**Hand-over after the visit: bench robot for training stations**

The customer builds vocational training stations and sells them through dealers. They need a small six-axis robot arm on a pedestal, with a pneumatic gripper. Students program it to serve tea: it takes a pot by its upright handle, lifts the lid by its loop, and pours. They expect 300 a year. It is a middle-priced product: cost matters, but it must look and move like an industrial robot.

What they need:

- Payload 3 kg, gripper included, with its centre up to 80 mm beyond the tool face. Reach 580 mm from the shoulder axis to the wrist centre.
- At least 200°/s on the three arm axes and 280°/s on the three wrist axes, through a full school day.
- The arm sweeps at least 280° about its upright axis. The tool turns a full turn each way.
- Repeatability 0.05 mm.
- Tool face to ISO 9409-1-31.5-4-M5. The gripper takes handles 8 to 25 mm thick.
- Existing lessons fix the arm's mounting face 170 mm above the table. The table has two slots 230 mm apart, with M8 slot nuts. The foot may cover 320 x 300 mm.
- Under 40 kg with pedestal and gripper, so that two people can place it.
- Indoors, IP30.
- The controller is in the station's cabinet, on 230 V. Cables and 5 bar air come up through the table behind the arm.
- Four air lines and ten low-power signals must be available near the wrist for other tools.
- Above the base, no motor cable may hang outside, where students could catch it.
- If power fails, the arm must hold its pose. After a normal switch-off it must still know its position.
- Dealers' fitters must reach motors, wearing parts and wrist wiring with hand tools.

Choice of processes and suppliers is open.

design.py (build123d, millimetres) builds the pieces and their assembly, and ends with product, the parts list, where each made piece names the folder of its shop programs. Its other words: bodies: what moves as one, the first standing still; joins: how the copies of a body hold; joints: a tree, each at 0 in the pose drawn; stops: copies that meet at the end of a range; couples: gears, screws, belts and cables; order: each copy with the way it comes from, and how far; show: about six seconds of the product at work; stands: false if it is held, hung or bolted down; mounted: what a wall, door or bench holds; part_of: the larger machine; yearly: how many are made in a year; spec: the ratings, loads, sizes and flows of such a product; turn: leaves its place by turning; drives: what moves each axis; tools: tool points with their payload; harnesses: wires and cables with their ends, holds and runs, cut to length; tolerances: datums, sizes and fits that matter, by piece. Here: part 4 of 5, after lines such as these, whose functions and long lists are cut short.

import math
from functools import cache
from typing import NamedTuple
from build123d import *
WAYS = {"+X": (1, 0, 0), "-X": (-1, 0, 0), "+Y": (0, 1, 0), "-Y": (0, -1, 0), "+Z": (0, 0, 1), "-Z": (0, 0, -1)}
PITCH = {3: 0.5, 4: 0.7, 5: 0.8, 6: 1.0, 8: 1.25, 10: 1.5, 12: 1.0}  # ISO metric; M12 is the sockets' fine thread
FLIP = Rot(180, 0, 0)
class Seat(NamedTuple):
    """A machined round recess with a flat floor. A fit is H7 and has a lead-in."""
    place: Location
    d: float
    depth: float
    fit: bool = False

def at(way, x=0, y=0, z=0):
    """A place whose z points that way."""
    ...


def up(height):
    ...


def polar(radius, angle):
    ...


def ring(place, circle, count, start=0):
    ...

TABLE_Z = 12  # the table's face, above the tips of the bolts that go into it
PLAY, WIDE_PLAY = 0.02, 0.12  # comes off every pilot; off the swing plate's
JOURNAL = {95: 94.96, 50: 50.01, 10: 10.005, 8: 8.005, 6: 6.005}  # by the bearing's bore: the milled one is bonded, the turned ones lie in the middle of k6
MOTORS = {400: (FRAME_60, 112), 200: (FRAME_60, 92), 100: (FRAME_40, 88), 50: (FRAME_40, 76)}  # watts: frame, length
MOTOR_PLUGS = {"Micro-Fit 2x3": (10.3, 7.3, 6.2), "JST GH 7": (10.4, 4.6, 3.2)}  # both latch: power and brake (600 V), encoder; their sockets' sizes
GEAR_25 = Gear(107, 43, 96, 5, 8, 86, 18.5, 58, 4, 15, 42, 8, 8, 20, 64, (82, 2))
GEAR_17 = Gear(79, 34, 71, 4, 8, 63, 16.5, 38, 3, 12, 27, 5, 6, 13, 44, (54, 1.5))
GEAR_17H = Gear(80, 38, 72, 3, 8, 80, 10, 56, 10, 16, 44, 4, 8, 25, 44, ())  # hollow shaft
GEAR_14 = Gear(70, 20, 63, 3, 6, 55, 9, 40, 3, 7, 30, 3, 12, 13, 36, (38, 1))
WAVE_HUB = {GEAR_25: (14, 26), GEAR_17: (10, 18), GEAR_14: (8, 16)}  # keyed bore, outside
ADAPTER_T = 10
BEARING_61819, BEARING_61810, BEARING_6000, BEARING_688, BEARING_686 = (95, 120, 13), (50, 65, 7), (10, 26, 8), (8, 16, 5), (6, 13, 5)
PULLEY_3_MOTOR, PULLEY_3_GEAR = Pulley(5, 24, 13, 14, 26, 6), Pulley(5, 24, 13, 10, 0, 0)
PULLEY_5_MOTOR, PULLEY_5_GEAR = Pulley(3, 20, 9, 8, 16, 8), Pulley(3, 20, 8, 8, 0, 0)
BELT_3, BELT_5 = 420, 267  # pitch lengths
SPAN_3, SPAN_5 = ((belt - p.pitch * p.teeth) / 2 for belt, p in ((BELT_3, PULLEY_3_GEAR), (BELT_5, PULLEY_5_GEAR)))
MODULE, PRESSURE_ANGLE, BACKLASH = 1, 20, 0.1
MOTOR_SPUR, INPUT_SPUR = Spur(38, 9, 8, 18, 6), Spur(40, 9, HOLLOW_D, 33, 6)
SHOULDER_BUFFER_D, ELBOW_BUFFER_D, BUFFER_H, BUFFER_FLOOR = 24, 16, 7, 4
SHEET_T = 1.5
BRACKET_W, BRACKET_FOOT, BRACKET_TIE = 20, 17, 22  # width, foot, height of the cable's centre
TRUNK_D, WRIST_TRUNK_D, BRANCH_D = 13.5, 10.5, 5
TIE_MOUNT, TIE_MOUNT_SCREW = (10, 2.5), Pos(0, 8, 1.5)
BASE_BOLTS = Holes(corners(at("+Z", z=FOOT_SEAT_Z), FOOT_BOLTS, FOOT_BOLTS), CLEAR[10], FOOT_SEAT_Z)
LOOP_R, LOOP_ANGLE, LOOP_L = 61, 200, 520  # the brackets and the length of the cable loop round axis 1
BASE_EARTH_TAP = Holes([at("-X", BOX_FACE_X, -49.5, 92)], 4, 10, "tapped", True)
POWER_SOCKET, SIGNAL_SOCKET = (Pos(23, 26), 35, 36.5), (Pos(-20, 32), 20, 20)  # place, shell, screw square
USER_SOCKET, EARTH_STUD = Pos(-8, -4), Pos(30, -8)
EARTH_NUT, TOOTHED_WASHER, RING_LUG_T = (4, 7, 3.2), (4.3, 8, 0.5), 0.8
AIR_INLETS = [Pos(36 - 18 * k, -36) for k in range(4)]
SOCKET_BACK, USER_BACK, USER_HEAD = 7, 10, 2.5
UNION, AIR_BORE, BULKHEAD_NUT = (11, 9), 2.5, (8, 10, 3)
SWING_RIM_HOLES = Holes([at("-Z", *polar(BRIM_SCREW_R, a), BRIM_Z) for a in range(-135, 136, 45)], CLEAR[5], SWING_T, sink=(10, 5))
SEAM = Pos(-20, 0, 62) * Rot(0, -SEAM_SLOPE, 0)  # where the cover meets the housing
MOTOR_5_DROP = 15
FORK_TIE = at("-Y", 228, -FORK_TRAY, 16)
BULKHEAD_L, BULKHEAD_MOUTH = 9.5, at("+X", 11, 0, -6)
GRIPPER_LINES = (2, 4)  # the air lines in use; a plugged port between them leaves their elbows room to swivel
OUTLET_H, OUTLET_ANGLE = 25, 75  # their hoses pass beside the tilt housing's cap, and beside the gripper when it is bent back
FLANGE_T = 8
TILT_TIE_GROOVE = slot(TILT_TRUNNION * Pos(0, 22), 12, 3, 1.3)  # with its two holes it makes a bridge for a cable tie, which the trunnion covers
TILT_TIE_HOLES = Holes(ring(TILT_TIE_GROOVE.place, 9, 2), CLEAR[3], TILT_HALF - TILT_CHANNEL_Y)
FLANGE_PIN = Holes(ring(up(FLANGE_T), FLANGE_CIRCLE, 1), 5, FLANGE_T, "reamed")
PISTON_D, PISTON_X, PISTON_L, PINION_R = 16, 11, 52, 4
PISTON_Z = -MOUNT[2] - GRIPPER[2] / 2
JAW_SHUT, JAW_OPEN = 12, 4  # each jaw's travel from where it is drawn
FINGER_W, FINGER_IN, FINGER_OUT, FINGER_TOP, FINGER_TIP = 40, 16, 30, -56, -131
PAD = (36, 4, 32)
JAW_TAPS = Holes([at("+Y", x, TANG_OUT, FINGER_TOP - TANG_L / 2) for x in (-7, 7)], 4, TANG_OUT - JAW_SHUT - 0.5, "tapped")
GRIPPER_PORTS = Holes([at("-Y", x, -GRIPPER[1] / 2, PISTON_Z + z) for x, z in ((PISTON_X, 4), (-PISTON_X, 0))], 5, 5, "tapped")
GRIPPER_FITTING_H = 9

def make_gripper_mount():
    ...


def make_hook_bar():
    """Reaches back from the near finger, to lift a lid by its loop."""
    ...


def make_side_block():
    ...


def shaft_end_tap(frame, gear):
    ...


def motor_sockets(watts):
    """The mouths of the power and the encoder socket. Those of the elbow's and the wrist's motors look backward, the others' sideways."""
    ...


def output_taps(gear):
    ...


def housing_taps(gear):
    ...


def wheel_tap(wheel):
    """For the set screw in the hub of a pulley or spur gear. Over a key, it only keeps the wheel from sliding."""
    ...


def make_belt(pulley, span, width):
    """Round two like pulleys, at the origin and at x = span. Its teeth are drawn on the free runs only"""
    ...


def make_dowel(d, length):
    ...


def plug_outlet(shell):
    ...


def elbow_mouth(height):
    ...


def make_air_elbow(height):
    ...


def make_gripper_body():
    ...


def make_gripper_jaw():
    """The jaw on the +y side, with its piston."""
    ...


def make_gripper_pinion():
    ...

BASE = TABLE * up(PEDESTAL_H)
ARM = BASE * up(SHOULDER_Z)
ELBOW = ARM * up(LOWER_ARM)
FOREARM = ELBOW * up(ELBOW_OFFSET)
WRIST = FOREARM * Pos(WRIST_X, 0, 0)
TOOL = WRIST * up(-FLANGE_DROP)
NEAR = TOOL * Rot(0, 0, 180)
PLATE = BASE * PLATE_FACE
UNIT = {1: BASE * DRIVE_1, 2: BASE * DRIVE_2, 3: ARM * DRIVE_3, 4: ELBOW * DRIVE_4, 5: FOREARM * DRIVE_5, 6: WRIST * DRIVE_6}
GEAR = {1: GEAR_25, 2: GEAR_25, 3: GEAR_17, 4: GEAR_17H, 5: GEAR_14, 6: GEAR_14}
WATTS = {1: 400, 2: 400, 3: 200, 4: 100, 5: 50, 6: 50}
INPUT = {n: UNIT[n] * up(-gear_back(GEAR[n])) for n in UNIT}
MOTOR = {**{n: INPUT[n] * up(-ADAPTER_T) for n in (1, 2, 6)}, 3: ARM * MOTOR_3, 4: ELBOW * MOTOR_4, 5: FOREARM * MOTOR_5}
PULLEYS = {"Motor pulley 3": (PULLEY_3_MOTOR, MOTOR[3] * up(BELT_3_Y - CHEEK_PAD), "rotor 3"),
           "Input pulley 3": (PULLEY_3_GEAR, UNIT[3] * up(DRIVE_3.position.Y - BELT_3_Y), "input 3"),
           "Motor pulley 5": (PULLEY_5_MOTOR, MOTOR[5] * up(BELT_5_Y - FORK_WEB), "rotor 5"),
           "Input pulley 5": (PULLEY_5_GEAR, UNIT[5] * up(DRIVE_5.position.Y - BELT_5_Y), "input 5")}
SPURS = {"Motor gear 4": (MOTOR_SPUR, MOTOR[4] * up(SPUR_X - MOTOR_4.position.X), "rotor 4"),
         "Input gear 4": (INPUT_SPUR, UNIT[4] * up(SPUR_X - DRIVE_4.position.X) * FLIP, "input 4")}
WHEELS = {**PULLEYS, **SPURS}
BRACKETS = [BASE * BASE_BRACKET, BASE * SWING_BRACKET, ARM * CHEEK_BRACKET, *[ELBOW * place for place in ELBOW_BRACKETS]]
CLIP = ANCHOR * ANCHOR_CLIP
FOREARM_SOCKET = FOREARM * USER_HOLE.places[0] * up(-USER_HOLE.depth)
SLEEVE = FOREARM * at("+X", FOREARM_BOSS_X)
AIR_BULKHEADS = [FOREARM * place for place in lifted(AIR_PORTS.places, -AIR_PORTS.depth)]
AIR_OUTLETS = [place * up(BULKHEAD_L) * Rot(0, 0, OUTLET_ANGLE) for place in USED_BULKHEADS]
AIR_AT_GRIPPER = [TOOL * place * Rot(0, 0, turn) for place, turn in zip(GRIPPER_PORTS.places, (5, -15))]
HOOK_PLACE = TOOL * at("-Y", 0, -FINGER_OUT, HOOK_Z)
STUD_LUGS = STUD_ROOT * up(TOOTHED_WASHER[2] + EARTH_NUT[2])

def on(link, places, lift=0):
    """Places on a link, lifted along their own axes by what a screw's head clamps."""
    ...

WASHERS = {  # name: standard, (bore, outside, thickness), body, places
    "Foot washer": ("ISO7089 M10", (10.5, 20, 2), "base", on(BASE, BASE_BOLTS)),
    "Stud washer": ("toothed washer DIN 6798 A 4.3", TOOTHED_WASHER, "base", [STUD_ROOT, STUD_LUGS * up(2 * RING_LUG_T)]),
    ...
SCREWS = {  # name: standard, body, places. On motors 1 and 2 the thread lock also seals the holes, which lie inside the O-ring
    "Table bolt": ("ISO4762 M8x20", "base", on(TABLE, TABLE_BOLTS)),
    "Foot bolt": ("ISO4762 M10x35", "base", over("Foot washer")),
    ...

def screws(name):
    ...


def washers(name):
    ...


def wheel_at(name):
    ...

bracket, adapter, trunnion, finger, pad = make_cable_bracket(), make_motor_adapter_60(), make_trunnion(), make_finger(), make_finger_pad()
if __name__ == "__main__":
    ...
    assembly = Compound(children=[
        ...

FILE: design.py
        wheel_at("Motor gear 4"),  # Motor gear 4-1
        wheel_at("Input gear 4"),  # Input gear 4-1
        PULLEYS["Motor pulley 3"][1] * Rot(0, 0, 90) * make_belt(PULLEY_3_GEAR, SPAN_3, 9),  # Belt 3-1
        PULLEYS["Motor pulley 5"][1] * Rot(0, 0, -math.degrees(math.asin(MOTOR_5_DROP / SPAN_5))) * make_belt(PULLEY_5_GEAR, SPAN_5, 6),  # Belt 5-1
        TOOL * make_gripper_mount(),  # Gripper mount-1
        *[p * make_dowel(5, 14) for p in on(UNIT[6], FLANGE_PIN, -FLANGE_T)],  # Flange dowel
        TOOL * make_gripper_body(),  # Gripper body-1
        TOOL * up(PISTON_Z) * make_gripper_pinion(),  # Gripper pinion-1
        *[p * make_gripper_jaw() for p in (TOOL, NEAR)],  # Gripper jaw
        *[p * finger for p in (TOOL, NEAR)],  # Finger
        *[p * at("-Y", 0, FINGER_IN, FINGER_TIP + PAD[2] / 2 + 1) * pad for p in (TOOL, NEAR)],  # Finger pad
        HOOK_PLACE * make_hook_bar(),  # Hook bar-1
        TOOL * make_side_block(),  # Side block-1
        *[p * make_air_elbow(GRIPPER_FITTING_H) for p in AIR_AT_GRIPPER],  # Gripper fitting
        *washers("Foot washer"),  # Foot washer
        *washers("Stud washer"),  # Stud washer
        *washers("Earth washer"),  # Earth washer
        *washers("Shaft end washer 1"),  # Shaft end washer 1
        *washers("Shaft end washer 2"),  # Shaft end washer 2
        *washers("Shaft end washer 3"),  # Shaft end washer 3
        *washers("Shaft end washer 5"),  # Shaft end washer 5
        *washers("Shaft end washer 6"),  # Shaft end washer 6
        *washers("Pulley spacer 3"),  # Pulley spacer 3
        *washers("Wave spacer 3"),  # Wave spacer 3
        *washers("Pulley spacer 5"),  # Pulley spacer 5
        *washers("Wave spacer 5"),  # Wave spacer 5
        *washers("Tension washer 3"),  # Tension washer 3
        *washers("Backlash washer"),  # Backlash washer
        *washers("Tension washer 5"),  # Tension washer 5
        *screws("Table bolt"),  # Table bolt
        *screws("Foot bolt"),  # Foot bolt
        *screws("Bottom lid screw"),  # Bottom lid screw
        *screws("Box screw"),  # Box screw
        *screws("Plate screw"),  # Plate screw
        *screws("Socket screw"),  # Socket screw
        *screws("Earth stud"),  # Earth stud
        *screws("Earth screw"),  # Earth screw
        *screws("Board bracket screw"),  # Board bracket screw
        *screws("Board screw"),  # Board screw
        *screws("Bracket screw 1"),  # Bracket screw 1
        *screws("Bracket screw 2"),  # Bracket screw 2
        *screws("Bracket screw 3"),  # Bracket screw 3
        *screws("Bracket screw 4"),  # Bracket screw 4
        *screws("Motor screw 1 with thread lock"),  # Motor screw 1 with thread lock
        *screws("Shaft end screw 1 with thread lock"),  # Shaft end screw 1 with thread lock
        *screws("Reducer screw 1"),  # Reducer screw 1
        *screws("Output screw 1"),  # Output screw 1
        *screws("Turret screw"),  # Turret screw
        *screws("Buffer screw 2 with thread lock"),  # Buffer screw 2 with thread lock
        *screws("Motor screw 2 with thread lock"),  # Motor screw 2 with thread lock
        *screws("Shaft end screw 2 with thread lock"),  # Shaft end screw 2 with thread lock
        *screws("Reducer screw 2"),  # Reducer screw 2
        *screws("Anchor screw"),  # Anchor screw
        *screws("Clip screw"),  # Clip screw
        *screws("Output screw 2"),  # Output screw 2
        *screws("Reducer screw 3"),  # Reducer screw 3
        *screws("Motor screw 3"),  # Motor screw 3
        *screws("Tension screw 3"),  # Tension screw 3
        *screws("Bridge screw"),  # Bridge screw
        *screws("Shoulder stop pin with thread lock"),  # Shoulder stop pin with thread lock
        *screws("Stop pin with thread lock"),  # Stop pin with thread lock
        *screws("Belt cover screw"),  # Belt cover screw
        *screws("Cable cover screw"),  # Cable cover screw
        *screws("Shaft end screw 3 with thread lock"),  # Shaft end screw 3 with thread lock
        *screws("Output screw 3"),  # Output screw 3
        *screws("Elbow trunnion screw"),  # Elbow trunnion screw
        *screws("Buffer screw 3 with thread lock"),  # Buffer screw 3 with thread lock
        *screws("Reducer screw 4"),  # Reducer screw 4
        *screws("Motor screw 4"),  # Motor screw 4
        *screws("Backlash screw"),  # Backlash screw
        *screws("Roll housing screw"),  # Roll housing screw
        *screws("Elbow cover screw"),  # Elbow cover screw
        *screws("Output screw 4"),  # Output screw 4
        *screws("Sleeve screw"),  # Sleeve screw
        *screws("Tie mount screw"),  # Tie mount screw
        *screws("Reducer screw 5"),  # Reducer screw 5
        *screws("Input cap screw"),  # Input cap screw
        *screws("Shaft end screw 5 with thread lock"),  # Shaft end screw 5 with thread lock
        *screws("Motor screw 5"),  # Motor screw 5
        *screws("Tension screw 5"),  # Tension screw 5
        *screws("Port plug with thread lock"),  # Port plug with thread lock
        *screws("Forearm belt cover screw"),  # Forearm belt cover screw
        *screws("Forearm cable cover screw"),  # Forearm cable cover screw
        *screws("Output screw 5"),  # Output screw 5
        *screws("Wrist trunnion screw"),  # Wrist trunnion screw
        *screws("Motor screw 6"),  # Motor screw 6
        *screws("Shaft end screw 6 with thread lock"),  # Shaft end screw 6 with thread lock
        *screws("Adapter screw"),  # Adapter screw
        *screws("Reducer screw 6"),  # Reducer screw 6
        *screws("Tilt cap screw"),  # Tilt cap screw
        *screws("Output screw 6"),  # Output screw 6
        *screws("Mount screw"),  # Mount screw
        *screws("Gripper screw"),  # Gripper screw
        *screws("Far finger screw"),  # Far finger screw
        *screws("Near finger screw"),  # Near finger screw
        *screws("Side block screw"),  # Side block screw
        *screws("Hook screw"),  # Hook screw
        *screws("Motor pulley 3 screw with thread lock"),  # Motor pulley 3 screw with thread lock
        *screws("Motor pulley 5 screw with thread lock"),  # Motor pulley 5 screw with thread lock
        *screws("Motor gear 4 screw with thread lock"),  # Motor gear 4 screw with thread lock
        *screws("Input gear 4 screw with thread lock"),  # Input gear 4 screw with thread lock
    ])


# ---------------------------------------------------------------- pieces

ORANGE, STEEL, ALLOY = "#e2640a paint", "steel", "aluminium"
A356, AL6061, S235, DC01, C45 = "aluminium A356", "aluminium 6061-T6", "mild steel S235", "steel DC01", "steel C45"
MADE = {
    **dict.fromkeys(("Pedestal foot", "Pedestal tube", "Pedestal top"), (S235, "black paint")),
    **dict.fromkeys(("Base", "Turret", "Drive cheek", "Cable cheek", "Elbow housing", "Roll housing", "Forearm", "Tilt housing"), (A356, ORANGE)),
    **dict.fromkeys(("Connector box", "Arm cover", "Elbow cover", "Forearm cover", "Tilt cap"), ("PC-ABS V0", ORANGE)),
    "Swing plate": (AL6061, ORANGE),
    **dict.fromkeys(("Motor adapter 60", "Motor adapter 40", "Elbow input cap", "Bend input cap", "Gripper mount", "Finger", "Side block"), (AL6061, ALLOY)),
    "Hook bar": ("aluminium 7075-T6", ALLOY),
    **dict.fromkeys(("Bottom lid", "Connector plate", "Cable bracket", "Board bracket"), (DC01, "zinc steel")),
    **dict.fromkeys(("Elbow motor plate", "Roll motor plate", "Bend motor plate", "Anchor plate"), (S235, "zinc steel")),
    **dict.fromkeys(("Elbow input shaft", "Bend input shaft", "Trunnion"), (C45, "blackened steel")),
    "Tool flange": ("stainless steel 303", STEEL), "Cable sleeve": ("acetal (POM)", "white plastic"), "Encoder board": ("FR4", "green plastic"),
    "Finger pad": ("silicone", "#8c1c10 rubber"), "Turret buffer": ("rubber NBR", "black rubber"),
}
# Each torque is the lesser of the reducer's rating and what the motor gives through it at 70%.
AXES = {  # joint, its two links, range from the pose as drawn, degrees a second, reducer's ratio, rated and peak N m
    1: ("turret", "base", "turret", [-165, 165], 250, 120, 67, 167),
    2: ("shoulder", "turret", "lower arm", [-110, 110], 250, 120, 67, 167),
    3: ("elbow", "lower arm", "elbow", [-110, 70], 250, 100, 31, 70),
    4: ("roll", "elbow", "forearm", [-160, 160], 320, 50, 11, 33),
    5: ("bend", "forearm", "tilt", [-210, 30], 320, 100, 5.4, 19),  # 120 each way from straight
    6: ("turn", "tilt", "flange", [-400, 400], 420, 80, 5.4, 16),
}
OFFSET, BELTED = (3, 4, 5), (3, 5)  # motors beside their axes. The roll has gears: a belt would lie round the harness
MOTOR_DATA = {400: (1.27, 1.3, (760, 260, 380, 80)), 200: (0.64, 1.3, (430, 160, 380, 80)),
              100: (0.32, 0.32, (290, 85, 170, 35)), 50: (0.16, 0.32, (190, 55, 170, 35))}  # rated N m, brake N m, grams of stator, rotor, brake, encoder
GEAR_DATA = {GEAR_25: ("size 25", (950, 380, 170)), GEAR_17: ("size 17", (480, 130, 70)),
             GEAR_17H: ("size 17, hollow shaft", (560, 250, 160)), GEAR_14: ("size 14, flat", (250, 65, 35))}  # grams of circular spline, flexspline, wave generator


def bought(name, material, finish, grams=None, threads=()):
    return {"bought": name, "material": material, "finish": finish, **({"grams": grams} if grams else {}), **({"threads": list(threads)} if threads else {})}


def thread(male, d, pitch, z0, z1):
    return {"male": male, "d": d, "pitch": pitch, "from": [0, 0, z0], "to": [0, 0, z1]}


def spot(place):
    return [round(v, 2) for v in place.position]


def way(place, x=0, y=0, z=1):
    return [round(v, 4) for v in (place * Pos(x, y, z)).position - place.position]


def tapped(holes):
    return [{"male": False, "d": holes.d, "pitch": PITCH[holes.d], "from": spot(p), "to": spot(p * up(-holes.depth))} for p in holes.places]


def drive_pieces(n):
    watts, gear = WATTS[n], GEAR[n]
    (torque, brake, motor_g), (size, gear_g) = MOTOR_DATA[watts], GEAR_DATA[gear]
    motor = f"AC servo motor 220 V {watts} W, {torque} N m, 3000 rpm rated, 6000 at most, {MOTORS[watts][0].size} frame, keyed shaft, with 24 V brake {brake} N m and 17-bit absolute encoder"
    unit = f"strain wave reducer {size}, {AXES[n][5]}:1, with crossed roller bearing" + " and Oldham hub" * (gear in WAVE_HUB)
    return {f"Motor {n} stator": bought(motor, "steel", "black paint", motor_g[0]),
            f"Motor {n} rotor": bought(motor, "steel", STEEL, motor_g[1], () if n in OFFSET else tapped(shaft_end_tap(MOTORS[watts][0], gear))),
            f"Motor {n} brake": bought(motor, "steel", "dark grey paint", motor_g[2]),
            f"Motor {n} encoder": bought(motor, "aluminium", "#8a1f1a paint", motor_g[3]),
            f"Circular spline {n}": bought(unit, "steel", "blackened steel", gear_g[0], tapped(housing_taps(gear)) if gear in (GEAR_17, GEAR_14) else ()),
            f"Flexspline {n}": bought(unit, "steel", STEEL, gear_g[1], tapped(output_taps(gear))),
            f"Wave generator {n}": bought(unit, "steel", STEEL, gear_g[2])}


GRIPPER_NAME = "pneumatic parallel gripper cylinder, two pistons of 16 mm bore, rack and pinion, 32 mm stroke, 5 bar"
PIECES = {
    **{name: {"folder": name.lower().replace(" ", "_"), "material": material, "finish": finish} for name, (material, finish) in MADE.items()},
    **{name: piece for n in AXES for name, piece in drive_pieces(n).items()},
    **{name: {"bought": row[0]} for name, row in {**SCREWS, **WASHERS}.items()},
    **{name: bought(row[0], "steel", "zinc steel") for name, row in WASHERS.items() if not row[0].startswith("ISO")},
    "Elbow input key": bought("parallel key DIN 6885 A 3 x 3 x 10", C45, STEEL), "Bend input key": bought("parallel key DIN 6885 A 2 x 2 x 6", C45, STEEL),
    "Circlip": {**bought("circlip DIN 472 26 x 1.2", "spring steel", "blackened steel"), "flexible": True},
    **{name: bought(f"timing pulley HTD {p.pitch}M, {p.teeth} teeth, keyed bore {p.bore}", "aluminium", ALLOY, threads=tapped(wheel_tap(p)) if p.hub_l else ())
       for name, (p, _, _) in PULLEYS.items()},
    **{name: bought(f"spur gear, module {MODULE}, {spur.teeth} teeth, bore {spur.bore}, {kind}", "steel", STEEL, grams, tapped(wheel_tap(spur)))
       for (name, (spur, _, _)), kind, grams in zip(SPURS.items(), ("nylon on a steel hub", "C45"), (32, 70))},
    **{f"Belt {n}": bought(f"toothed belt HTD {length}-{pitch}M, {width} wide", "rubber CR", "black rubber") for n, length, pitch, width in ((3, BELT_3, 5, 9), (5, BELT_5, 3, 6))},
    **{f"{name} bearing {ring_name}": bought(size, "bearing steel 100Cr6", STEEL, grams * share) for ring_name, share in (("inner", 0.4), ("outer", 0.6)) for name, size, grams in (
        ("Shoulder", "ball bearing 61819-2RS, 95 x 120 x 13", 300), ("Support", "ball bearing 61810-2RS C3, 50 x 65 x 7", 50),
        ("Elbow input", "ball bearing 6000-2RS, 10 x 26 x 8", 19), ("Bend input", "ball bearing 688-2RS, 8 x 16 x 5", 4), ("Tip", "ball bearing 686-2RS, 6 x 13 x 5", 2.5))},
    **{f"{name} dowel": {"bought": "ISO2338 5x12"} for name in ("Turret", "Bridge", "Roll")},
    "Flange dowel": {"bought": "ISO2338 5x14"},  # shut in between the reducer's output and the gripper mount
    "Table bolt": {"bought": SCREWS["Table bolt"][0], "finish": "zinc steel", "hosted": True},  # into slot nuts in the station's table
    **{name: {"bought": SCREWS[name][0], "finish": "zinc steel"} for name in ("Foot bolt", "Roll housing screw")},

    "Foot dowel": {"bought": "ISO2338 6x16"}, "Foot nut": {"bought": "ISO4032 M10"}, "Earth nut": {"bought": "ISO4032 M4"},
    "Box insert": {"bought": "INSERT M3x4"}, "Board standoff": {"bought": "STANDOFF M3x6"},
    **{f"O-ring {inside}": {"bought": f"ORING {inside}x{cord}"} for inside, cord in (GEAR_25.oring, GEAR_17.oring, GEAR_14.oring)},
    "Shaft seal 17": bought("lip seal 17 x 28 x 5", "rubber NBR", "black rubber"), "Shaft seal 10": bought("lip seal 10 x 18 x 4", "rubber NBR", "black rubber"),
    "Shoulder wave washer": bought("wave washer 111 x 119.5, free height 3", "spring steel", "blackened steel", 6),
    "Elbow wave washer": bought("wave washer 58 x 64.5, free height 2.5", "spring steel", "blackened steel", 2),
    "Motor spacer": bought("spacer 3.2 x 8 x 25", "aluminium", ALLOY), "Anchor spacer": bought("spacer 4.3 x 8 x 14", "aluminium", ALLOY),
    **{name: bought(f"buffer {d} x {BUFFER_H}, polyurethane 90 Shore A, with steel bush", "TPU", "black rubber", grams)
       for name, d, grams in (("Shoulder buffer", SHOULDER_BUFFER_D, 7), ("Buffer", ELBOW_BUFFER_D, 5))},
    "Tie mount": bought("cable tie mount for an M3 screw, heat-stabilised", "PA6", "white plastic"),
    "Cable clip": bought("lined two-hole cable clip 13 mm", "steel", "zinc steel"), "Access plug": bought("ribbed blanking plug for 53 to 55 mm", "TPE", "#e2640a plastic"),
    "Power socket": bought("circular flange socket, 37 size-16 contacts, 600 V 13 A", "aluminium", ALLOY, 60),
    "Power plug": bought("angled circular plug, 37 size-16 contacts, 600 V 13 A", "aluminium", ALLOY, 130),
    "Signal socket": bought("circular flange socket, 16 pins, 60 V 3 A", "aluminium", ALLOY, 20), "Signal plug": bought("angled circular plug, 16 pins, 60 V 3 A", "aluminium", ALLOY, 45),
    "User socket": bought("panel socket M12 x 1, 10 pins, 49 V 0.5 A", "brass", "chrome", 9, [thread(True, 12, 1, 0, -USER_BACK)]),
    "Forearm socket": bought("rear-mounted panel socket M12 x 1, 10 pins, 49 V 0.5 A", "brass", "chrome", 9, [thread(True, 12, 1, 0, USER_BACK)]),
    "User socket nut": bought("panel nut M12 x 1", "brass", "chrome", threads=[thread(False, 12, 1, 0, 3)]),
    **dict.fromkeys(("Union nut", "Bulkhead nut"), bought("panel nut M8 x 0.75", "brass", "brass", threads=[thread(False, 8, 0.75, 0, BULKHEAD_NUT[2])])),
    "Air union": bought("push-in bulkhead union, 4 mm to 3 mm hose", "brass", "chrome", threads=[thread(True, 8, 0.75, 0, -UNION[0])]),
    "Bulkhead elbow": bought("push-in bulkhead elbow, 3 mm hose to M5 port", "brass", "brass", 8, [thread(True, 8, 0.75, 0, BULKHEAD_L), thread(False, 5, 0.8, BULKHEAD_L, BULKHEAD_L - 5)]),
    "Outlet fitting": bought("long push-in swivel elbow M5, 4 mm hose", "brass", "#e8e4d0 plastic", 7, [thread(True, 5, 0.8, 0, -3.5)]),
    "Gripper fitting": bought("push-in swivel elbow M5, 4 mm hose", "brass", "#e8e8e4 plastic", 4, [thread(True, 5, 0.8, 0, -3.5)]),
    "Gripper body": bought(GRIPPER_NAME, "aluminium", ALLOY, 310, tapped(GRIPPER_PORTS)),
    "Gripper jaw": bought(GRIPPER_NAME, "stainless steel 420", STEEL, 65, tapped(JAW_TAPS)), "Gripper pinion": bought(GRIPPER_NAME, "steel", STEEL, 8),
}


# ---------------------------------------------------------------- bodies, joins and joints


def each(name, count=None, first=1):
    """The copies of a piece. Screws and washers know their count."""
    count = count or (len({**SCREWS, **WASHERS}[name][-1]) if name in SCREWS or name in WASHERS else 1)
    return [f"{name}-{first + k}" for k in range(count)]


def only(*names):
    return [f"{name}-1" for name in names]


def input_body(n):
    return f"input {n}" if n in OFFSET else f"rotor {n}"


BODIES = {
    "base": ["Base-1"],
    "turret": [*only("Swing plate", "Turret", "Turret dowel", "Shoulder bearing inner", "Anchor plate", "Cable clip"), *each("Anchor spacer", 2), *each("Shoulder buffer", 2),
               "Cable bracket-2", "Motor adapter 60-2", "Shaft seal 17-2", "O-ring 82-2"],
    "lower arm": [*only("Drive cheek", "Cable cheek", "Shoulder bearing outer", "Support bearing outer", "Shoulder wave washer", "Elbow wave washer", "O-ring 54", "Elbow input cap",
                        "Elbow input bearing outer", "Circlip", "Elbow motor plate", "Belt 3"), *each("Bridge dowel", 2), *each("Arm cover", 2), "Cable bracket-3"],
    "elbow": [*only("Elbow housing", "Elbow cover", "Roll housing", "Trunnion", "Support bearing inner", "Tip bearing outer", "Roll motor plate"), *each("Roll dowel", 2),
              *each("Motor spacer", 4), *each("Buffer", 2), *each("Cable bracket", 2, 4)],
    "forearm": [*only("Forearm", "Cable sleeve", "Access plug", "O-ring 38", "Bend input cap", "Bend input bearing outer", "Bend motor plate", "Belt 5", "Tie mount", "Forearm socket"),
                *each("Forearm cover", 2), "User socket nut-2", "Support bearing outer-2", *each("Bulkhead elbow", 4), *each("Bulkhead nut", 4), *each("Outlet fitting", 2)],
    "tilt": [*only("Tilt housing", "Tilt cap", "Motor adapter 40", "Shaft seal 10"), "Trunnion-2", "Support bearing inner-2", "O-ring 38-2", "Tip bearing outer-2"],
    "flange": [*only("Tool flange", "Gripper mount", "Flange dowel", "Gripper body"), *each("Gripper fitting", 2)],
    "far jaw": only("Gripper jaw", "Finger", "Finger pad", "Side block"),
    "near jaw": ["Gripper jaw-2", "Finger-2", "Finger pad-2", "Hook bar-1"],
    "pinion": ["Gripper pinion-1"],
    **{f"rotor {n}": only(f"Motor {n} rotor") for n in AXES},
    **{f"input {n}": [*only(f"{name} input shaft", f"{name} input bearing inner"), f"Tip bearing inner-{k}", *each(f"{name} input key", 2)] for n, name, k in ((3, "Elbow", 1), (5, "Bend", 2))},
    "input 4": [],
}
for n, (_, fixed, moving, *_) in AXES.items():
    BODIES[fixed] += only(f"Motor {n} stator", f"Motor {n} brake", f"Motor {n} encoder", f"Circular spline {n}")
    BODIES[moving] += only(f"Flexspline {n}")
    BODIES[input_body(n)] += only(f"Wave generator {n}")
for name, row in {**SCREWS, **WASHERS}.items():
    BODIES[row[-2]] += each(name)
for name, row in WHEELS.items():
    BODIES[row[2]] += each(name)

JOINS = [
    ["Pedestal tube-1", "Pedestal foot-1", "weld"], ["Pedestal tube-1", "Pedestal top-1", "weld"],  # MIG fillets, 4 mm
    *[[f"Finger pad-{k}", f"Finger-{k}", "glue"] for k in (1, 2)],  # silicone adhesive
    # Retaining compound. The support bearings' outer rings slide in grease, so that the cable cheek draws off; the tip bearings' float in the flexsplines.
    ["Shoulder bearing inner-1", "Turret-1", "glue"], ["Bend input bearing outer-1", "Bend input cap-1", "glue"],
    *[[copy, "Connector box-1", "press"] for copy in each("Box insert", 4)],  # knurled, and melted in
    *[[copy, "Board bracket-1", "press"] for copy in each("Board standoff", 4)],  # self-clinching
    *[[f"{name} plug-1", f"{name} socket-1", "press"] for name in ("Power", "Signal")],  # pushed on, and locked by its coupling nut
    *[[copy, seat, "press"] for copies, seat in (  # a lip seal's rubber case is 0.2 over its drawn size
        (each("Foot dowel", 2), "Pedestal top-1"), (each("Turret dowel"), "Turret-1"), (each("Bridge dowel", 2), "Drive cheek-1"), (each("Roll dowel", 2), "Elbow housing-1"),
        (["Access plug-1"], "Forearm-1"), (["Turret buffer-1"], "Base-1"),
        (["Shaft seal 17-1"], "Motor adapter 60-1"), (["Shaft seal 17-2"], "Motor adapter 60-2"), (["Shaft seal 10-1"], "Motor adapter 40-1"),
        (["Support bearing inner-1"], "Trunnion-1"), (["Support bearing inner-2"], "Trunnion-2"),
        (["Elbow input bearing inner-1", "Tip bearing inner-1"], "Elbow input shaft-1"), (["Bend input bearing inner-1", "Tip bearing inner-2"], "Bend input shaft-1")) for copy in copies],
]
AXIS_WAYS = {1: [0, 0, 1], 2: [0, 1, 0], 3: [0, 1, 0], 4: [1, 0, 0], 5: [0, 1, 0], 6: [0, 0, -1]}
JOINTS = [
    *[{"name": name, "type": "hinge", "on": fixed, "moves": moving, "at": spot(UNIT[n]), "axis": AXIS_WAYS[n], "range": span} for n, (name, fixed, moving, span, *_) in AXES.items()],
    *[{"name": f"rotor {n}", "type": "hinge", "on": AXES[n][1], "moves": f"rotor {n}", "at": spot(MOTOR[n]), "axis": AXIS_WAYS[n]} for n in AXES],
    *[{"name": f"input {n}", "type": "hinge", "on": AXES[n][1], "moves": f"input {n}", "at": spot(INPUT[n]), "axis": AXIS_WAYS[n]} for n in OFFSET],
    {"name": "grip", "type": "slide", "on": "flange", "moves": "far jaw", "at": spot(TOOL * Pos(PISTON_X, 0, PISTON_Z)), "axis": [0, 1, 0], "range": [-JAW_SHUT, JAW_OPEN]},
    {"name": "near grip", "type": "slide", "on": "flange", "moves": "near jaw", "at": spot(NEAR * Pos(PISTON_X, 0, PISTON_Z)), "axis": [0, -1, 0], "range": [-JAW_SHUT, JAW_OPEN]},
    {"name": "pinion", "type": "hinge", "on": "flange", "moves": "pinion", "at": spot(TOOL * up(PISTON_Z)), "axis": [0, 0, 1]},
]
COUPLES = [
    *[{"follows": input_body(n), "drive": AXES[n][0], "ratio": -AXES[n][5], "between": only(f"Wave generator {n}", f"Flexspline {n}"), "unit": True} for n in AXES],
    *[{"follows": f"rotor {n}", "drive": f"input {n}", "between": only(f"Motor pulley {n}", f"Input pulley {n}"), "belt": f"Belt {n}-1"} for n in BELTED],
    {"follows": "rotor 4", "drive": "input 4", "ratio": -INPUT_SPUR.teeth / MOTOR_SPUR.teeth, "between": only(*SPURS)},
    {"follows": "pinion", "drive": "grip", "ratio": math.degrees(1 / PINION_R), "between": ["Gripper pinion-1", "Gripper jaw-1"], "unit": True},
    {"follows": "near grip", "drive": "pinion", "ratio": math.radians(PINION_R), "between": ["Gripper jaw-2", "Gripper pinion-1"], "unit": True},
]


# ---------------------------------------------------------------- order of assembly


def put(copies, side=None, travel=60):
    copies = [copies] if isinstance(copies, str) else copies
    return {"put": copies, **({"from": WAYS[side] if isinstance(side, str) else side, "travel": travel} if side else {})}


def fasten(*names, travel=60):
    """Screws and washers go in along their own axes."""
    return [put(each(name), way({**SCREWS, **WASHERS}[name][-1][0]), travel) for name in names]


def group(name, steps, side, travel):
    return [{"group": name, "steps": steps}, put(f"@{name}", side, travel)]


def motor_copies(n):
    return only(*(f"Motor {n} {part}" for part in ("stator", "rotor", "brake", "encoder")))


def unit_copies(n):
    return only(f"Circular spline {n}", f"Flexspline {n}")


def rings(name, k=1):
    return [f"{name} bearing inner-{k}", f"{name} bearing outer-{k}"]


def main_drive(n):
    """Axes 1 and 2: the motor with its adapter and wave generator goes in, and the greased unit over it."""
    side, back = way(UNIT[n]), way(UNIT[n], z=-1)
    bench = [put(f"Motor adapter 60-{n}"), put(f"Shaft seal 17-{n}", back), put(motor_copies(n), back), *fasten(f"Motor screw {n} with thread lock", travel=130),
             put(f"Wave generator {n}-1", side), *fasten(f"Shaft end washer {n}", f"Shaft end screw {n} with thread lock")]
    return [*group(f"drive {n}", bench, side, 200), put(f"O-ring 82-{n}", side), put(unit_copies(n), side), *fasten(f"Reducer screw {n}", travel=80)]


def input_cartridge(n, name, tip, *retainer):
    """Axes 3 and 5: the shaft is stacked and clamped on the bench, and goes into the reducer with its cap."""
    cap = [put(f"{name} input cap-1"), put(rings(f"{name} input"), "-Y"), *retainer]
    bench = [put(f"{name} input shaft-1"), put(rings("Tip", tip), "-Y"), put(f"{name} input key-1", "+X"), put(f"Wave generator {n}-1", "+Y"), put(f"Wave spacer {n}-1", "+Y"),
             *group(f"cap {n}", cap, "+Y", 60), put(f"Pulley spacer {n}-1", "+Y"), put(f"{name} input key-2", "+X"), put(f"Input pulley {n}-1", "+Y"),
             *fasten(f"Shaft end washer {n}", f"Shaft end screw {n} with thread lock")]
    return group(f"input {n}", bench, "+Y", 60)


def offset_motor(n, plate, wheel):
    side = way(MOTOR[n])
    return [put(motor_copies(n)), put(plate, side), *fasten(f"Motor screw {n}", travel=110), put(f"{wheel}-1", side), *fasten(f"{wheel} screw with thread lock")]


def belt_on(n):
    """With the motor slid in, the endless belt is hooked over its pulley and pushed sideways onto the plain one"""
    return {"put": [f"Belt {n}-1"], "in_place": "wound"}


ORDER = [
    put("Base-1"), put("Turret buffer-1", "+Z"), put("Cable bracket-1", "+Z", 170), *fasten("Bracket screw 1", travel=170),
    *main_drive(1),
    *group("swing plate", [put("Swing plate-1"), put("Cable bracket-2", "-Z"), *fasten("Bracket screw 2")], "+Z", 60), *fasten("Output screw 1"),
    *group("turret", [put("Turret-1"), put("Turret dowel-1", "-Z"), put(each("Shoulder buffer", 2), "-Y"), *fasten("Buffer screw 2 with thread lock"), put(rings("Shoulder"), "-Y")], "+Z", 60),
    *[{"put": [copy], "path": [[0, 0, -25], [*spot(place)[:2], 0]]} for copy, place in zip(each("Turret screw"), SWING_RIM_HOLES.places)],
    *main_drive(2), put("Drive cheek-1", "+Y", 200), *fasten("Output screw 2"),
    *group("elbow", [
        put("Elbow housing-1"), put(unit_copies(3), "+Y"), *fasten("Output screw 3", travel=90), put("O-ring 54-1", "+Y"),
        *input_cartridge(3, "Elbow", 1, put("Circlip-1", "-Y")),
        put("Trunnion-1", "-Y"), *fasten("Elbow trunnion screw"), put(rings("Support"), "-Y"), put(each("Buffer", 2), "-Y"), *fasten("Buffer screw 3 with thread lock"),
        put(each("Cable bracket", 2, 4), "+Z"), *fasten("Bracket screw 4"), put(each("Roll dowel", 2), "+X")], "-Y", 160),
    *fasten("Reducer screw 3"),
    *group("motor 3", offset_motor(3, "Elbow motor plate-1", "Motor pulley 3"), "+Y", 130), *fasten("Tension washer 3", "Tension screw 3"), belt_on(3),
    put(each("Bridge dowel", 2), "-Y"),
    *group("cable cheek", [put("Cable cheek-1"), *fasten("Shoulder stop pin with thread lock", "Stop pin with thread lock"), put(only("Shoulder wave washer", "Elbow wave washer"), "+Y"), put("Cable bracket-3", "-Y"), *fasten("Bracket screw 3")], "-Y", 80),
    *fasten("Bridge screw"), put(each("Anchor spacer", 2), "-Y"), put("Anchor plate-1", "-Y"), *fasten("Anchor screw"), put("Cable clip-1", "-Y"), *fasten("Clip screw"),
    *group("drive 4", [
        put("Roll housing-1"), put([*unit_copies(4), "Wave generator 4-1"], "-X"), *fasten("Reducer screw 4"), put("Input gear 4-1", "-X"), *fasten("Input gear 4 screw with thread lock"),
        put(each("Motor spacer", 4), "-X"), *group("motor 4", offset_motor(4, "Roll motor plate-1", "Motor gear 4"), "-X", 60),
        *fasten("Backlash washer", "Backlash screw", travel=130)], "+X", 130),
    *fasten("Roll housing screw"),
    put("Forearm-1", "+X"), *fasten("Output screw 4", travel=210), put("Cable sleeve-1", "+X", 270), *fasten("Sleeve screw", travel=210), put("Access plug-1", "+X", 130),
    *[{"put": [copy], "path": [[0, 0, -10], [0, -100, 0]]} for copy in reversed(each("Bulkhead elbow", 4))], put(each("Bulkhead nut", 4), "+Z"), put("Tie mount-1", "-Y"), *fasten("Tie mount screw"),
    put("Tilt housing-1", "+X", 100), put(unit_copies(5), "+Y"), *fasten("Reducer screw 5"), *fasten("Output screw 5", travel=100),
    put("O-ring 38-1", "+Y"), *input_cartridge(5, "Bend", 2), *fasten("Input cap screw"),
    *group("wrist trunnion", [put("Trunnion-2"), put(rings("Support", 2), "-Y")], "-Y", 60), *fasten("Wrist trunnion screw"),
    {"put": ["Forearm socket-1"], "path": [[0, 0, -20], [0, -100, 0]]}, put("User socket nut-2", "+Z"),
    *group("motor 5", offset_motor(5, "Bend motor plate-1", "Motor pulley 5"), "+Y", 100), *fasten("Tension washer 5", "Tension screw 5"), belt_on(5),
    *group("drive 6", [put("Motor adapter 40-1"), put("Shaft seal 10-1", "+Z"), put(motor_copies(6), "+Z"), *fasten("Motor screw 6", travel=100), put("Wave generator 6-1", "-Z"),
                       *fasten("Shaft end washer 6", "Shaft end screw 6 with thread lock"), put("O-ring 38-2", "-Z"), put(unit_copies(6), "-Z"), *fasten("Adapter screw", travel=100)], "-Z", 100),
    *fasten("Reducer screw 6"), put("Tool flange-1", "-Z"), *fasten("Output screw 6"),
    *group("board", [put("Board bracket-1"), put(each("Board standoff", 4), "+Y"), put("Encoder board-1", "-Y"), *fasten("Board screw")], "-X", 60), *fasten("Board bracket screw"),
    *fasten("Earth washer", "Earth screw"),
    *group("box", [put("Connector box-1"), put(each("Box insert", 4), "-X")], "-X", 70), *fasten("Box screw", travel=80),
    *group("plate", [put("Connector plate-1"), put([*only("Power socket", "Signal socket", "User socket"), *each("Air union", 4)], "-X"), *fasten("Socket screw", "Earth stud"),
                     put(["User socket nut-1", *each("Union nut", 4)], "+X"), *[put(f"{name}-{k}", "+X") for k in (1, 2) for name in ("Stud washer", "Earth nut")]], "-X", 60),
    *fasten("Plate screw"),  # before this, the stud's outer nut and washer come off again for the two earth lugs
    put("Bottom lid-1", "-Z"), *fasten("Bottom lid screw"),
    put("Arm cover-1", "+Y"), put("Arm cover-2", "-Y"), *fasten("Belt cover screw", "Cable cover screw"), put("Elbow cover-1", way(SEAM), 100), *fasten("Elbow cover screw", travel=100),
    put("Forearm cover-1", "+Y"), put("Forearm cover-2", "-Y"), *fasten("Forearm belt cover screw", "Forearm cable cover screw"), put("Tilt cap-1", "+Z"), *fasten("Tilt cap screw"),
    *group("pedestal", [put("Pedestal foot-1"), put("Pedestal tube-1", "+Z"), put("Pedestal top-1", "+Z"), put(each("Foot dowel", 2), "+Z")], "-Z", 60),
    *[{"put": [f"{name}-{k + 1}"], "path": [[0, 0, rise], [*spot(place)[:2], 0]]}
      for k, place in enumerate(BASE_BOLTS.places) for name, rise in (("Foot washer", 10), ("Foot bolt", 45), ("Foot nut", -20))], *fasten("Table bolt"),
    put("Flange dowel-1", "-Z"), put("Gripper mount-1", "-Z"), *fasten("Mount screw"),
    put([*only("Gripper body", "Gripper pinion"), *each("Gripper jaw", 2)], "-Z"), *fasten("Gripper screw"),
    *group("far finger", [put("Finger-1"), put("Finger pad-1", "-Y")], "+Y", 60), *fasten("Far finger screw"), put("Side block-1", "+Y"), *fasten("Side block screw"),
    *group("near finger", [put("Finger-2"), put("Finger pad-2", "+Y")], "-Y", 60), *fasten("Near finger screw"), put("Hook bar-1", "-Y"), *fasten("Hook screw"),
    put(each("Gripper fitting", 2), "-Y"), *fasten("Port plug with thread lock"), put(each("Outlet fitting", 2), "+Z"), put(only("Power plug", "Signal plug"), "-X"),
]

# ---------------------------------------------------------------- wiring but for the hoses and the floor cables
#
# The mains breaker, the six servo drivers, the fused 24 V and 5 V supplies, the contactor and the stop button are in the controller's cabinet.
# The stop button opens the contactor and the brakes' rail, so that the brakes close.
#   motor phases, 220 V AC from driver n: power plug, power socket, U V W twisted together to motor n.
#       400 W 2.8 A (8.4 A peak), AWG22; 200 W 1.6 A (4.8 A), AWG24; 100 W 1.1 A (3.3 A) and 50 W 0.7 A (2.1 A), AWG26
#   brakes, 24 V 0.3 A each from driver n's brake output: the same plugs, a twisted pair of AWG28
#   earth: a splice joins the power socket's pin 1, the plate's stud and 0.75 mm2 to each motor, whose flange earths its link; 0.07 ohm to the wrist
#   encoders, 5 V 0.5 A (set to 5.25 V for the drop in the cables) and one RS-485 pair to each driver: signal plug, signal socket, encoder board, a screened cable to encoder n
#   screens: each drain wire has pin 7, to the encoder's case at one end and through the board's screws to the base at the other
#   turn counts, 3.6 V from the board's cell: the same cables
#   user signals, 49 V 0.5 A: ten wires from the plate's M12 socket to the forearm's
#   air, 5 bar from the station's valve: four hoses from the plate to the forearm, two of them on to the gripper
# The arm's harness goes in through the back of the base. The wrist's, which wears first, parts from it under the elbow cover.

PHASES = {400: (0.34, 2.8), 200: (0.21, 1.6), 100: (0.13, 1.1), 50: (0.13, 0.7)}  # mm2, A
WIRE_D = {0.34: 1.15, 0.21: 1, 0.13: 0.87, 0.08: 0.78, 0.05: 0.7}  # AWG22 to AWG30, over the PTFE
LAY = {2: 2, 3: 2.15, 10: 4}  # so many twisted wires are so many wires across
COLOURS = ("red", "black", "blue", "white", "brown", "grey", "orange", "yellow", "violet", "pink")
SIGNAL_NETS = ["+5V_IN", "+5V_IN", "GND", "GND", *(f"SD{n}_{line}" for n in AXES for line in "AB")]


def encoder_nets(n):
    return ["+5V", "GND", f"SD{n}_A", f"SD{n}_B", "VBAT", "GND", "SCREEN"]


def via(link, *points):
    return [spot(link * Pos(*point)) for point in points]


def end(copy, by, place, **words):
    return {"on": copy, "by": by, "at": spot(place), "out": way(place), "row": way(place, 1, 0, 0), **words}


def cups(copy, place, *circles, **words):
    """The solder cups on a socket's back: (diameter, count) of each circle."""
    pins = [pin for circle, count in circles for pin in ring(place, circle, count)]
    return end(copy, "solder", place, pins={str(k + 1): spot(pin) for k, pin in enumerate(pins)}, **words)


def lug(copy, place, out):
    return {"on": copy, "by": "ring M4", "at": spot(place), "out": out, "row": way(place)}


def tie(k, side, d=TRUNK_D, slope=0):
    place = BRACKETS[k - 1] * Pos(0, SHEET_T / 2 + side * (d + SHEET_T) / 2, BRACKET_TIE)
    return {"tie": f"Cable bracket-{k}", "at": spot(place), "along": way(place * Rot(0, -slope, 0), 1, 0, 0)}


def breakout(link, point, along):
    return {"at": spot(link * Pos(*point)), "along": along}


def motor_ends(*axes, **words):
    return {f"{kind}{n}": end(f"Motor {n} encoder-1", plug, MOTOR[n] * socket, **words) for n in axes for kind, plug, socket in zip("me", MOTOR_PLUGS, motor_sockets(WATTS[n]))}


def parting_ends(side, other, **words):
    """One half of the plug pairs and hose joints between the two harnesses. The hoses' barbed joiners are not drawn"""
    return {name: {"body": "elbow", "by": by, "at": spot(ELBOW * Pos(PARTING_X, y, z)), "out": WAYS[side], "row": [0, 0, 1], "mates": f"{other}.{name}", **words}
            for name, (by, y, z, _) in PARTING.items()}


def twisted(section, start, finish, cores, first=1):
    """Wires twisted together, with no jacket. start, finish: an end, and how many of its pins belong to others."""
    return {"kind": f"{len(cores)}x{section} twisted PTFE flex 600 V robot wire", "d": round(LAY[len(cores)] * WIRE_D[section], 1), "from": start[0], "to": finish[0],
            "cores": [[net, str(start[1] + k), str(finish[1] + k), colour, amps] for k, (net, colour, amps) in enumerate(cores, first)]}


def motor_leads(n, start, finish):
    section, amps = PHASES[WATTS[n]]
    return [twisted(section, start, finish, [(f"U{n}", "brown", amps), (f"V{n}", "black", amps), (f"W{n}", "grey", amps)]),
            twisted(0.08, start, finish, [(f"BRAKE{n}", "red", 0.3), ("BRAKE_0V", "blue", 0.3)], 4)]


def earth_wire(start, finish):
    return ["PE", start, finish, "0.75 mm2 PTFE flex 600 V green-yellow", 0]


def encoder_cable(n, start, finish):
    return {"kind": "6x0.05 screened twisted-pair robot cable", "d": 2.8, "from": start[0], "to": finish[0],
            "cores": [[net, str(start[1] + k), str(finish[1] + k), *(("bare", 0) if net == "SCREEN" else (COLOURS[k - 1], 0.08))] for k, net in enumerate(encoder_nets(n), 1)]}


def user_leads(start, finish):
    return twisted(0.05, (start, 0), (finish, 0), [(f"USER{k}", colour, 0.5) for k, colour in enumerate(COLOURS, 1)])


def hose(start, finish, colour, d=4, bore_d=AIR_BORE):
    return {"kind": f"{colour} PU hose {d}x{bore_d}", "d": d, "from": start, "to": finish}


def single(name, start, length, points, finish, cable):
    """A harness of one cable or hose."""
    return {"name": name, "ends": {"a": start, "b": finish}, "runs": [["a", length, *points, "b"]], "cables": [{**cable, "from": "a", "to": "b"}]}


def into_table(x, y):
    return {"by": "open", "at": [x, y, TABLE_Z + 1], "out": [0, 0, 1]}


BASE_LOOP = [(*polar(70, LOOP_ANGLE + turn), z) for turn, z in ((40, 36), (115, 36), (155, 52), (168, 78), (155, 104), (115, 120), (40, 134))]
HOSE_LOOP = [(-50, 45, 82), (18, 55, 78), (85, 2, 60), (150, -30, 5), (140, -58, -68), (88, -58, -93)]
HOSE_L = (635, 625)  # so as to follow the whole turn at every bend
PARTING_X = 44
PARTING = {  # plug, y, z, and the lengths of the arm's and the wrist's tail
    "wrist power": ("Micro-Fit 2x6", 37, 87, (108, 44)), "wrist encoders": ("Micro-Fit 2x7", 36, 63, (92, 39)), "wrist user": ("Micro-Fit 2x5", 26, 88, (110, 45)),
    **{f"air joint {k + 1}": ("fitting", 17 + 8 * (k % 2), 62 + 9 * (k // 2), (82 + 2 * k, 51)) for k in range(4)}}
HARNESSES = [
    {"name": "Arm", "after": "Clip screw-1",
     "ends": {
         "power": cups("Power socket-1", PLATE * POWER_SOCKET[0] * up(-SOCKET_BACK) * FLIP, (0, 1), (9, 6), (18, 12), (27, 18)),
         "earth": lug("Earth stud-1", STUD_LUGS, [0, -1, 0]),
         "earths": {"by": "splice", **breakout(BASE, (-138, -36, 62), [-0.7, -0.7, 0])},
         "user in": cups("User socket-1", PLATE * USER_SOCKET * up(-USER_BACK) * FLIP, (2.4, 2), (7, 8)),
         **{f"air in {k + 1}": end(f"Air union-{k + 1}", "fitting", PLATE * place * up(-UNION[0]) * FLIP) for k, place in enumerate(AIR_INLETS)},
         **{f"j{n}": {"board": "Encoder board-1", "ref": f"J{n + 1}", "keyed": "numbered sleeves"} for n in AXES},
         **motor_ends(1, 2, 3, 4), **parting_ends("+X", "Wrist")},
     "holds": {
         "box": breakout(BASE, (-112, 0, 50), [-0.9, -0.1, 0.4]), "floor": tie(1, 1), "swing": tie(2, 1, slope=10), "neck": breakout(BASE, (0, -32, 250), [0, -1, 0.1]),
         "shoulder": {"by": "Cable clip-1", "at": spot(CLIP * up(TRUNK_D / 2 + 1)), "along": [0, 0, 1]}, "cheek": tie(3, -1), "elbow": tie(4, -1, 12, slope=20)},
     "runs": [
         ["box", 135, *via(BASE, (-125, -28, 80)), "power"], ["box", 48, "earths", 50, "earth"], ["box", 105, *via(BASE, (-135, -12, 75)), "user in"],
         *[["box", length, f"air in {k + 1}"] for k, length in enumerate((80, 68, 65, 68))], *[["box", length, f"j{n}"] for n, length in zip(AXES, (90, 75, 65, 52, 45, 42))],
         ["box", 105, *via(BASE, (-80, 15, 25)), "m1"], ["box", 115, *via(BASE, (-85, 0, 24), (-55, -12, 20)), "e1"],
         {"via": ["box", 62, "floor", LOOP_L, *via(BASE, *BASE_LOOP), "swing", 174, *via(BASE, (-61, 12, 172), (-38, 14, 203), (-8, 0, 236)), "neck",
                  78, *via(BASE, (0, -70, 253)), "shoulder", 205, *via(ARM, (-22, -90, 50), (-20, -84, 110)), "cheek",
                  185, *via(ELBOW, (6, -80, -45), (-2, -72, -12), (-5, -48, 0), (-3, -20, 8)), "elbow"], "cover": "braid"},
         ["neck", 54, *via(BASE, (14, -60, 254)), "m2"], ["neck", 56, *via(BASE, (-14, -60, 254)), "e2"],
         ["cheek", 130, "m3"], ["cheek", 130, "e3"],
         *[["elbow", 148, *via(ELBOW, (58, -18, 48), (45, -26, 76), (15, -14, 82)), plug] for plug in ("m4", "e4")],
         *[["elbow", tails[0], *via(ELBOW, (52, y / 5, 37), (69, 0.7 * y, z - 14)), name] for name, (_, y, z, tails) in PARTING.items()]],
     "wires": [*[earth_wire("earths.1", f"m{n}.6" if n < 5 else f"wrist power.{6 * (n - 4)}") for n in AXES],
               ["PE", "power.1", "earths.1", "1.5 mm2 flex green-yellow"], ["PE", "earths.1", "earth.1", "1.5 mm2 flex green-yellow"]],
     "cables": [*[lead for n in AXES for lead in motor_leads(n, ("power", 5 * n - 4), (f"m{n}", 0) if n < 5 else ("wrist power", 6 * (n - 5)))],
                *[encoder_cable(n, (f"j{n}", 0), (f"e{n}", 0) if n < 5 else ("wrist encoders", 7 * (n - 5))) for n in AXES], user_leads("user in", "wrist user"),
                *[hose(f"air in {k}", f"air joint {k}", "blue", 3, 2) for k in range(1, 5)]]},
    # Its members, none over 3 mm, lie loose and greased where they twist: 160 degrees each way in 300 mm at the roll, and 120 in a loop of 185 mm at the bend, tied with the wrist straight.
    {"name": "Wrist", "after": "User socket nut-2",
     "ends": {
         **parting_ends("-X", "Arm", fitted_in_place=True), **motor_ends(5, 6, after="Reducer screw 6-1"),
         "user out": cups("Forearm socket-1", FOREARM_SOCKET * up(-USER_HEAD) * FLIP, (2.4, 2), (7, 8)),
         **{f"air out {k + 1}": end(f"Bulkhead elbow-{k + 1}", "fitting", place * BULKHEAD_MOUTH) for k, place in enumerate(AIR_BULKHEADS)}},
     "holds": {
         "roll": tie(5, -1, WRIST_TRUNK_D), "sleeve": {"tie": "Cable sleeve-1", "at": spot(SLEEVE * Pos(0, -2, 7)), "along": [1, 0, 0]},
         "prong": {"tie": "Tie mount-1", "at": spot(FOREARM * FORK_TIE * up(TIE_MOUNT[1] + BRANCH_D / 2)), "along": [1, 0, 0]},
         "wrist": {"tie": "Tilt housing-1", "at": spot(WRIST * TILT_TIE_GROOVE.place * up(-TILT_TIE_HOLES.depth - BRANCH_D / 2)), "along": [0, 0, 1]}},
     "runs": [
         *[[name, tails[1], "roll"] for name, (*_, tails) in PARTING.items()],
         ["roll", 300, *via(FOREARM, (-28, 27, 10), (-48, 14, 20), (-52, -4, 10), (-28, -4, 0), (70, 0, 0)), "sleeve"],
         *[["sleeve", 100, *via(FOREARM, (190, y, 10), (212, y, 16)), f"air out {k}"] for k, y in enumerate((-5, -20, 20, 5), 1)],
         ["sleeve", 45, "user out"], ["sleeve", 100, *via(FOREARM, (174, -22, -6), (177, -52, -16)), "m5"], ["sleeve", 125, *via(FOREARM, (177, -20, 8), (182, -46, 6), (196, -59, -8)), "e5"],
         ["sleeve", 95, *via(FOREARM, (178, -20, 10), (198, -44, 15)), "prong", 185, *via(WRIST, (-45, -50, 4), (-20, -56, -14), (2, -55, -25), (8, -42, -20), (2, -29, -6)), "wrist"],
         *[["wrist", length, *via(WRIST, (x, -20, 50), (2 * x, -6, 58)), plug] for plug, x, length in (("m6", 3, 66), ("e6", -3, 72))]],
     "wires": [earth_wire(f"wrist power.{6 * (n - 4)}", f"m{n}.6") for n in (5, 6)],
     "cables": [*[lead for n in (5, 6) for lead in motor_leads(n, ("wrist power", 6 * (n - 5)), (f"m{n}", 0))], user_leads("wrist user", "user out"),
                *[encoder_cable(n, ("wrist encoders", 7 * (n - 5)), (f"e{n}", 0)) for n in (5, 6)], *[hose(f"air joint {k}", f"air out {k}", "blue", 3, 2) for k in range(1, 5)]]},
    {"name": "Signal", "after": "Earth screw-1",
     "ends": {"socket": cups("Signal socket-1", PLATE * SIGNAL_SOCKET[0] * up(-SOCKET_BACK) * FLIP, (6, 5), (13, 11)), "board": {"board": "Encoder board-1", "ref": "J1"}},
     "runs": [{"via": ["socket", 80, *via(BASE, (-150, 2, 122)), "board"], "cover": "twisted"}],
     "wires": [[net, f"socket.{k + 1}", f"board.{k + 1}", f"AWG26 PTFE {COLOURS[k // 2 if k < 4 else 2 + k % 2]}", 0.25 if k < 4 else 0.05] for k, net in enumerate(SIGNAL_NETS)]},
    {"name": "Earth bond", "after": "Earth screw-1",
     "ends": {"stud": lug("Earth stud-1", STUD_LUGS * up(RING_LUG_T), [0, 0, -1]), "base": lug("Earth screw-1", BASE * BASE_EARTH_TAP.places[0], [0, 0, -1])},
     "runs": [["stud", 115, *via(BASE, (-158, -44, 52), (-138, -48, 50)), "base"]], "wires": [["PE", "stud.1", "base.1", "1.5 mm2 flex green-yellow"]]},
    *[single(f"Gripper {colour}", end(f"Outlet fitting-{k + 1}", "fitting", AIR_OUTLETS[k] * elbow_mouth(OUTLET_H)), HOSE_L[k],
             via(WRIST * Pos(0, 6 * k, -2 * k), *HOSE_LOOP),
             end(f"Gripper fitting-{k + 1}", "fitting", AIR_AT_GRIPPER[k] * elbow_mouth(GRIPPER_FITTING_H)), hose("a", "b", colour)) for k, colour in enumerate(("red", "black"))],
    *[single(f"{name} floor cable", {**end(f"{name} socket-1", by, PLATE * place * plug_outlet(shell)), "drawn": f"{name} plug-1"}, 315,
             via(BASE, (-315, y - 30, 12), (-370, y - 10, -80)), into_table(-375, y), {"kind": kind, "d": d, "amps": amps})
      for name, (place, shell, _), by, y, kind, d, amps in (("Power", POWER_SOCKET, "M40 37", 36, "31x0.75 screened cable", 18, 2.8),
                                                            ("Signal", SIGNAL_SOCKET, "M23 16", 52, "16x0.14 screened twisted-pair cable", 9, 0.25))],
    *[single(f"Air supply {k}", end(f"Air union-{k}", "fitting", PLATE * AIR_INLETS[k - 1] * up(UNION[1])), 310,
             via(BASE, (-280, 6 * k - 22, 12), (-345, 6 * k - 6, -80)), into_table(-355, 6 * k + 2), hose("a", "b", "white")) for k in GRIPPER_LINES],
]


def seat_wall(seat):
    return seat.place * Pos(seat.d / 2, 0, -seat.depth / 2)


def by_hub(seat, third):
    """The datums of a link that sits on a reducer's output."""
    return [seat.place * Pos(seat.d / 2 - 1, 0, -seat.depth), seat_wall(seat), third]


def by_dowels(dowels, *pilot):
    """The datums of a piece that sits on a dowelled face."""
    return [dowels.places[0] * Pos(0, dowels.d - 1), *(seat_wall(seat) for seat in (*pilot, *(Seat(place, dowels.d, dowels.depth) for place in dowels.places)))]


def fits(*seats, dowels=None, others=(), datums=(), zone=None):
    """Bores are H7. They and the others (place on the axis, diameter, band) lie within 0.03 of their true places, or 0.04 on a casting; dowel holes within 0.035 at most."""
    rounds, zone = [*((seat.place * up(-seat.depth / 2), seat.d, "H7") for seat in seats), *others], zone or (0.04 if datums else 0.03)
    return {"general": "ISO 2768-mK", **({"datums": [spot(place) for place in datums]} if datums else {}),
            "features": [*({"at": spot(place), "d": d, "size": size, "position": zone} for place, d, size in rounds),
                         *({"at": spot(place * up(-3)), "size": "H7", "position": min(zone, 0.035)} for place in (dowels.places if dowels else ()))]}


def shaft_fits(shaft):
    return fits(others=[(up(z + 2), JOURNAL[bearing[0]], "js6") for z, bearing in ((shaft.main, shaft.bearing), (shaft.tip, BEARING_686))])


def adapter_fits(frame, seal, pilot, z):
    return fits(others=[(up(z), pilot - PLAY, "js6"), (up(2 - ADAPTER_T), frame.pilot, "H7"), (up(5 - ADAPTER_T), seal[1], "H8")])
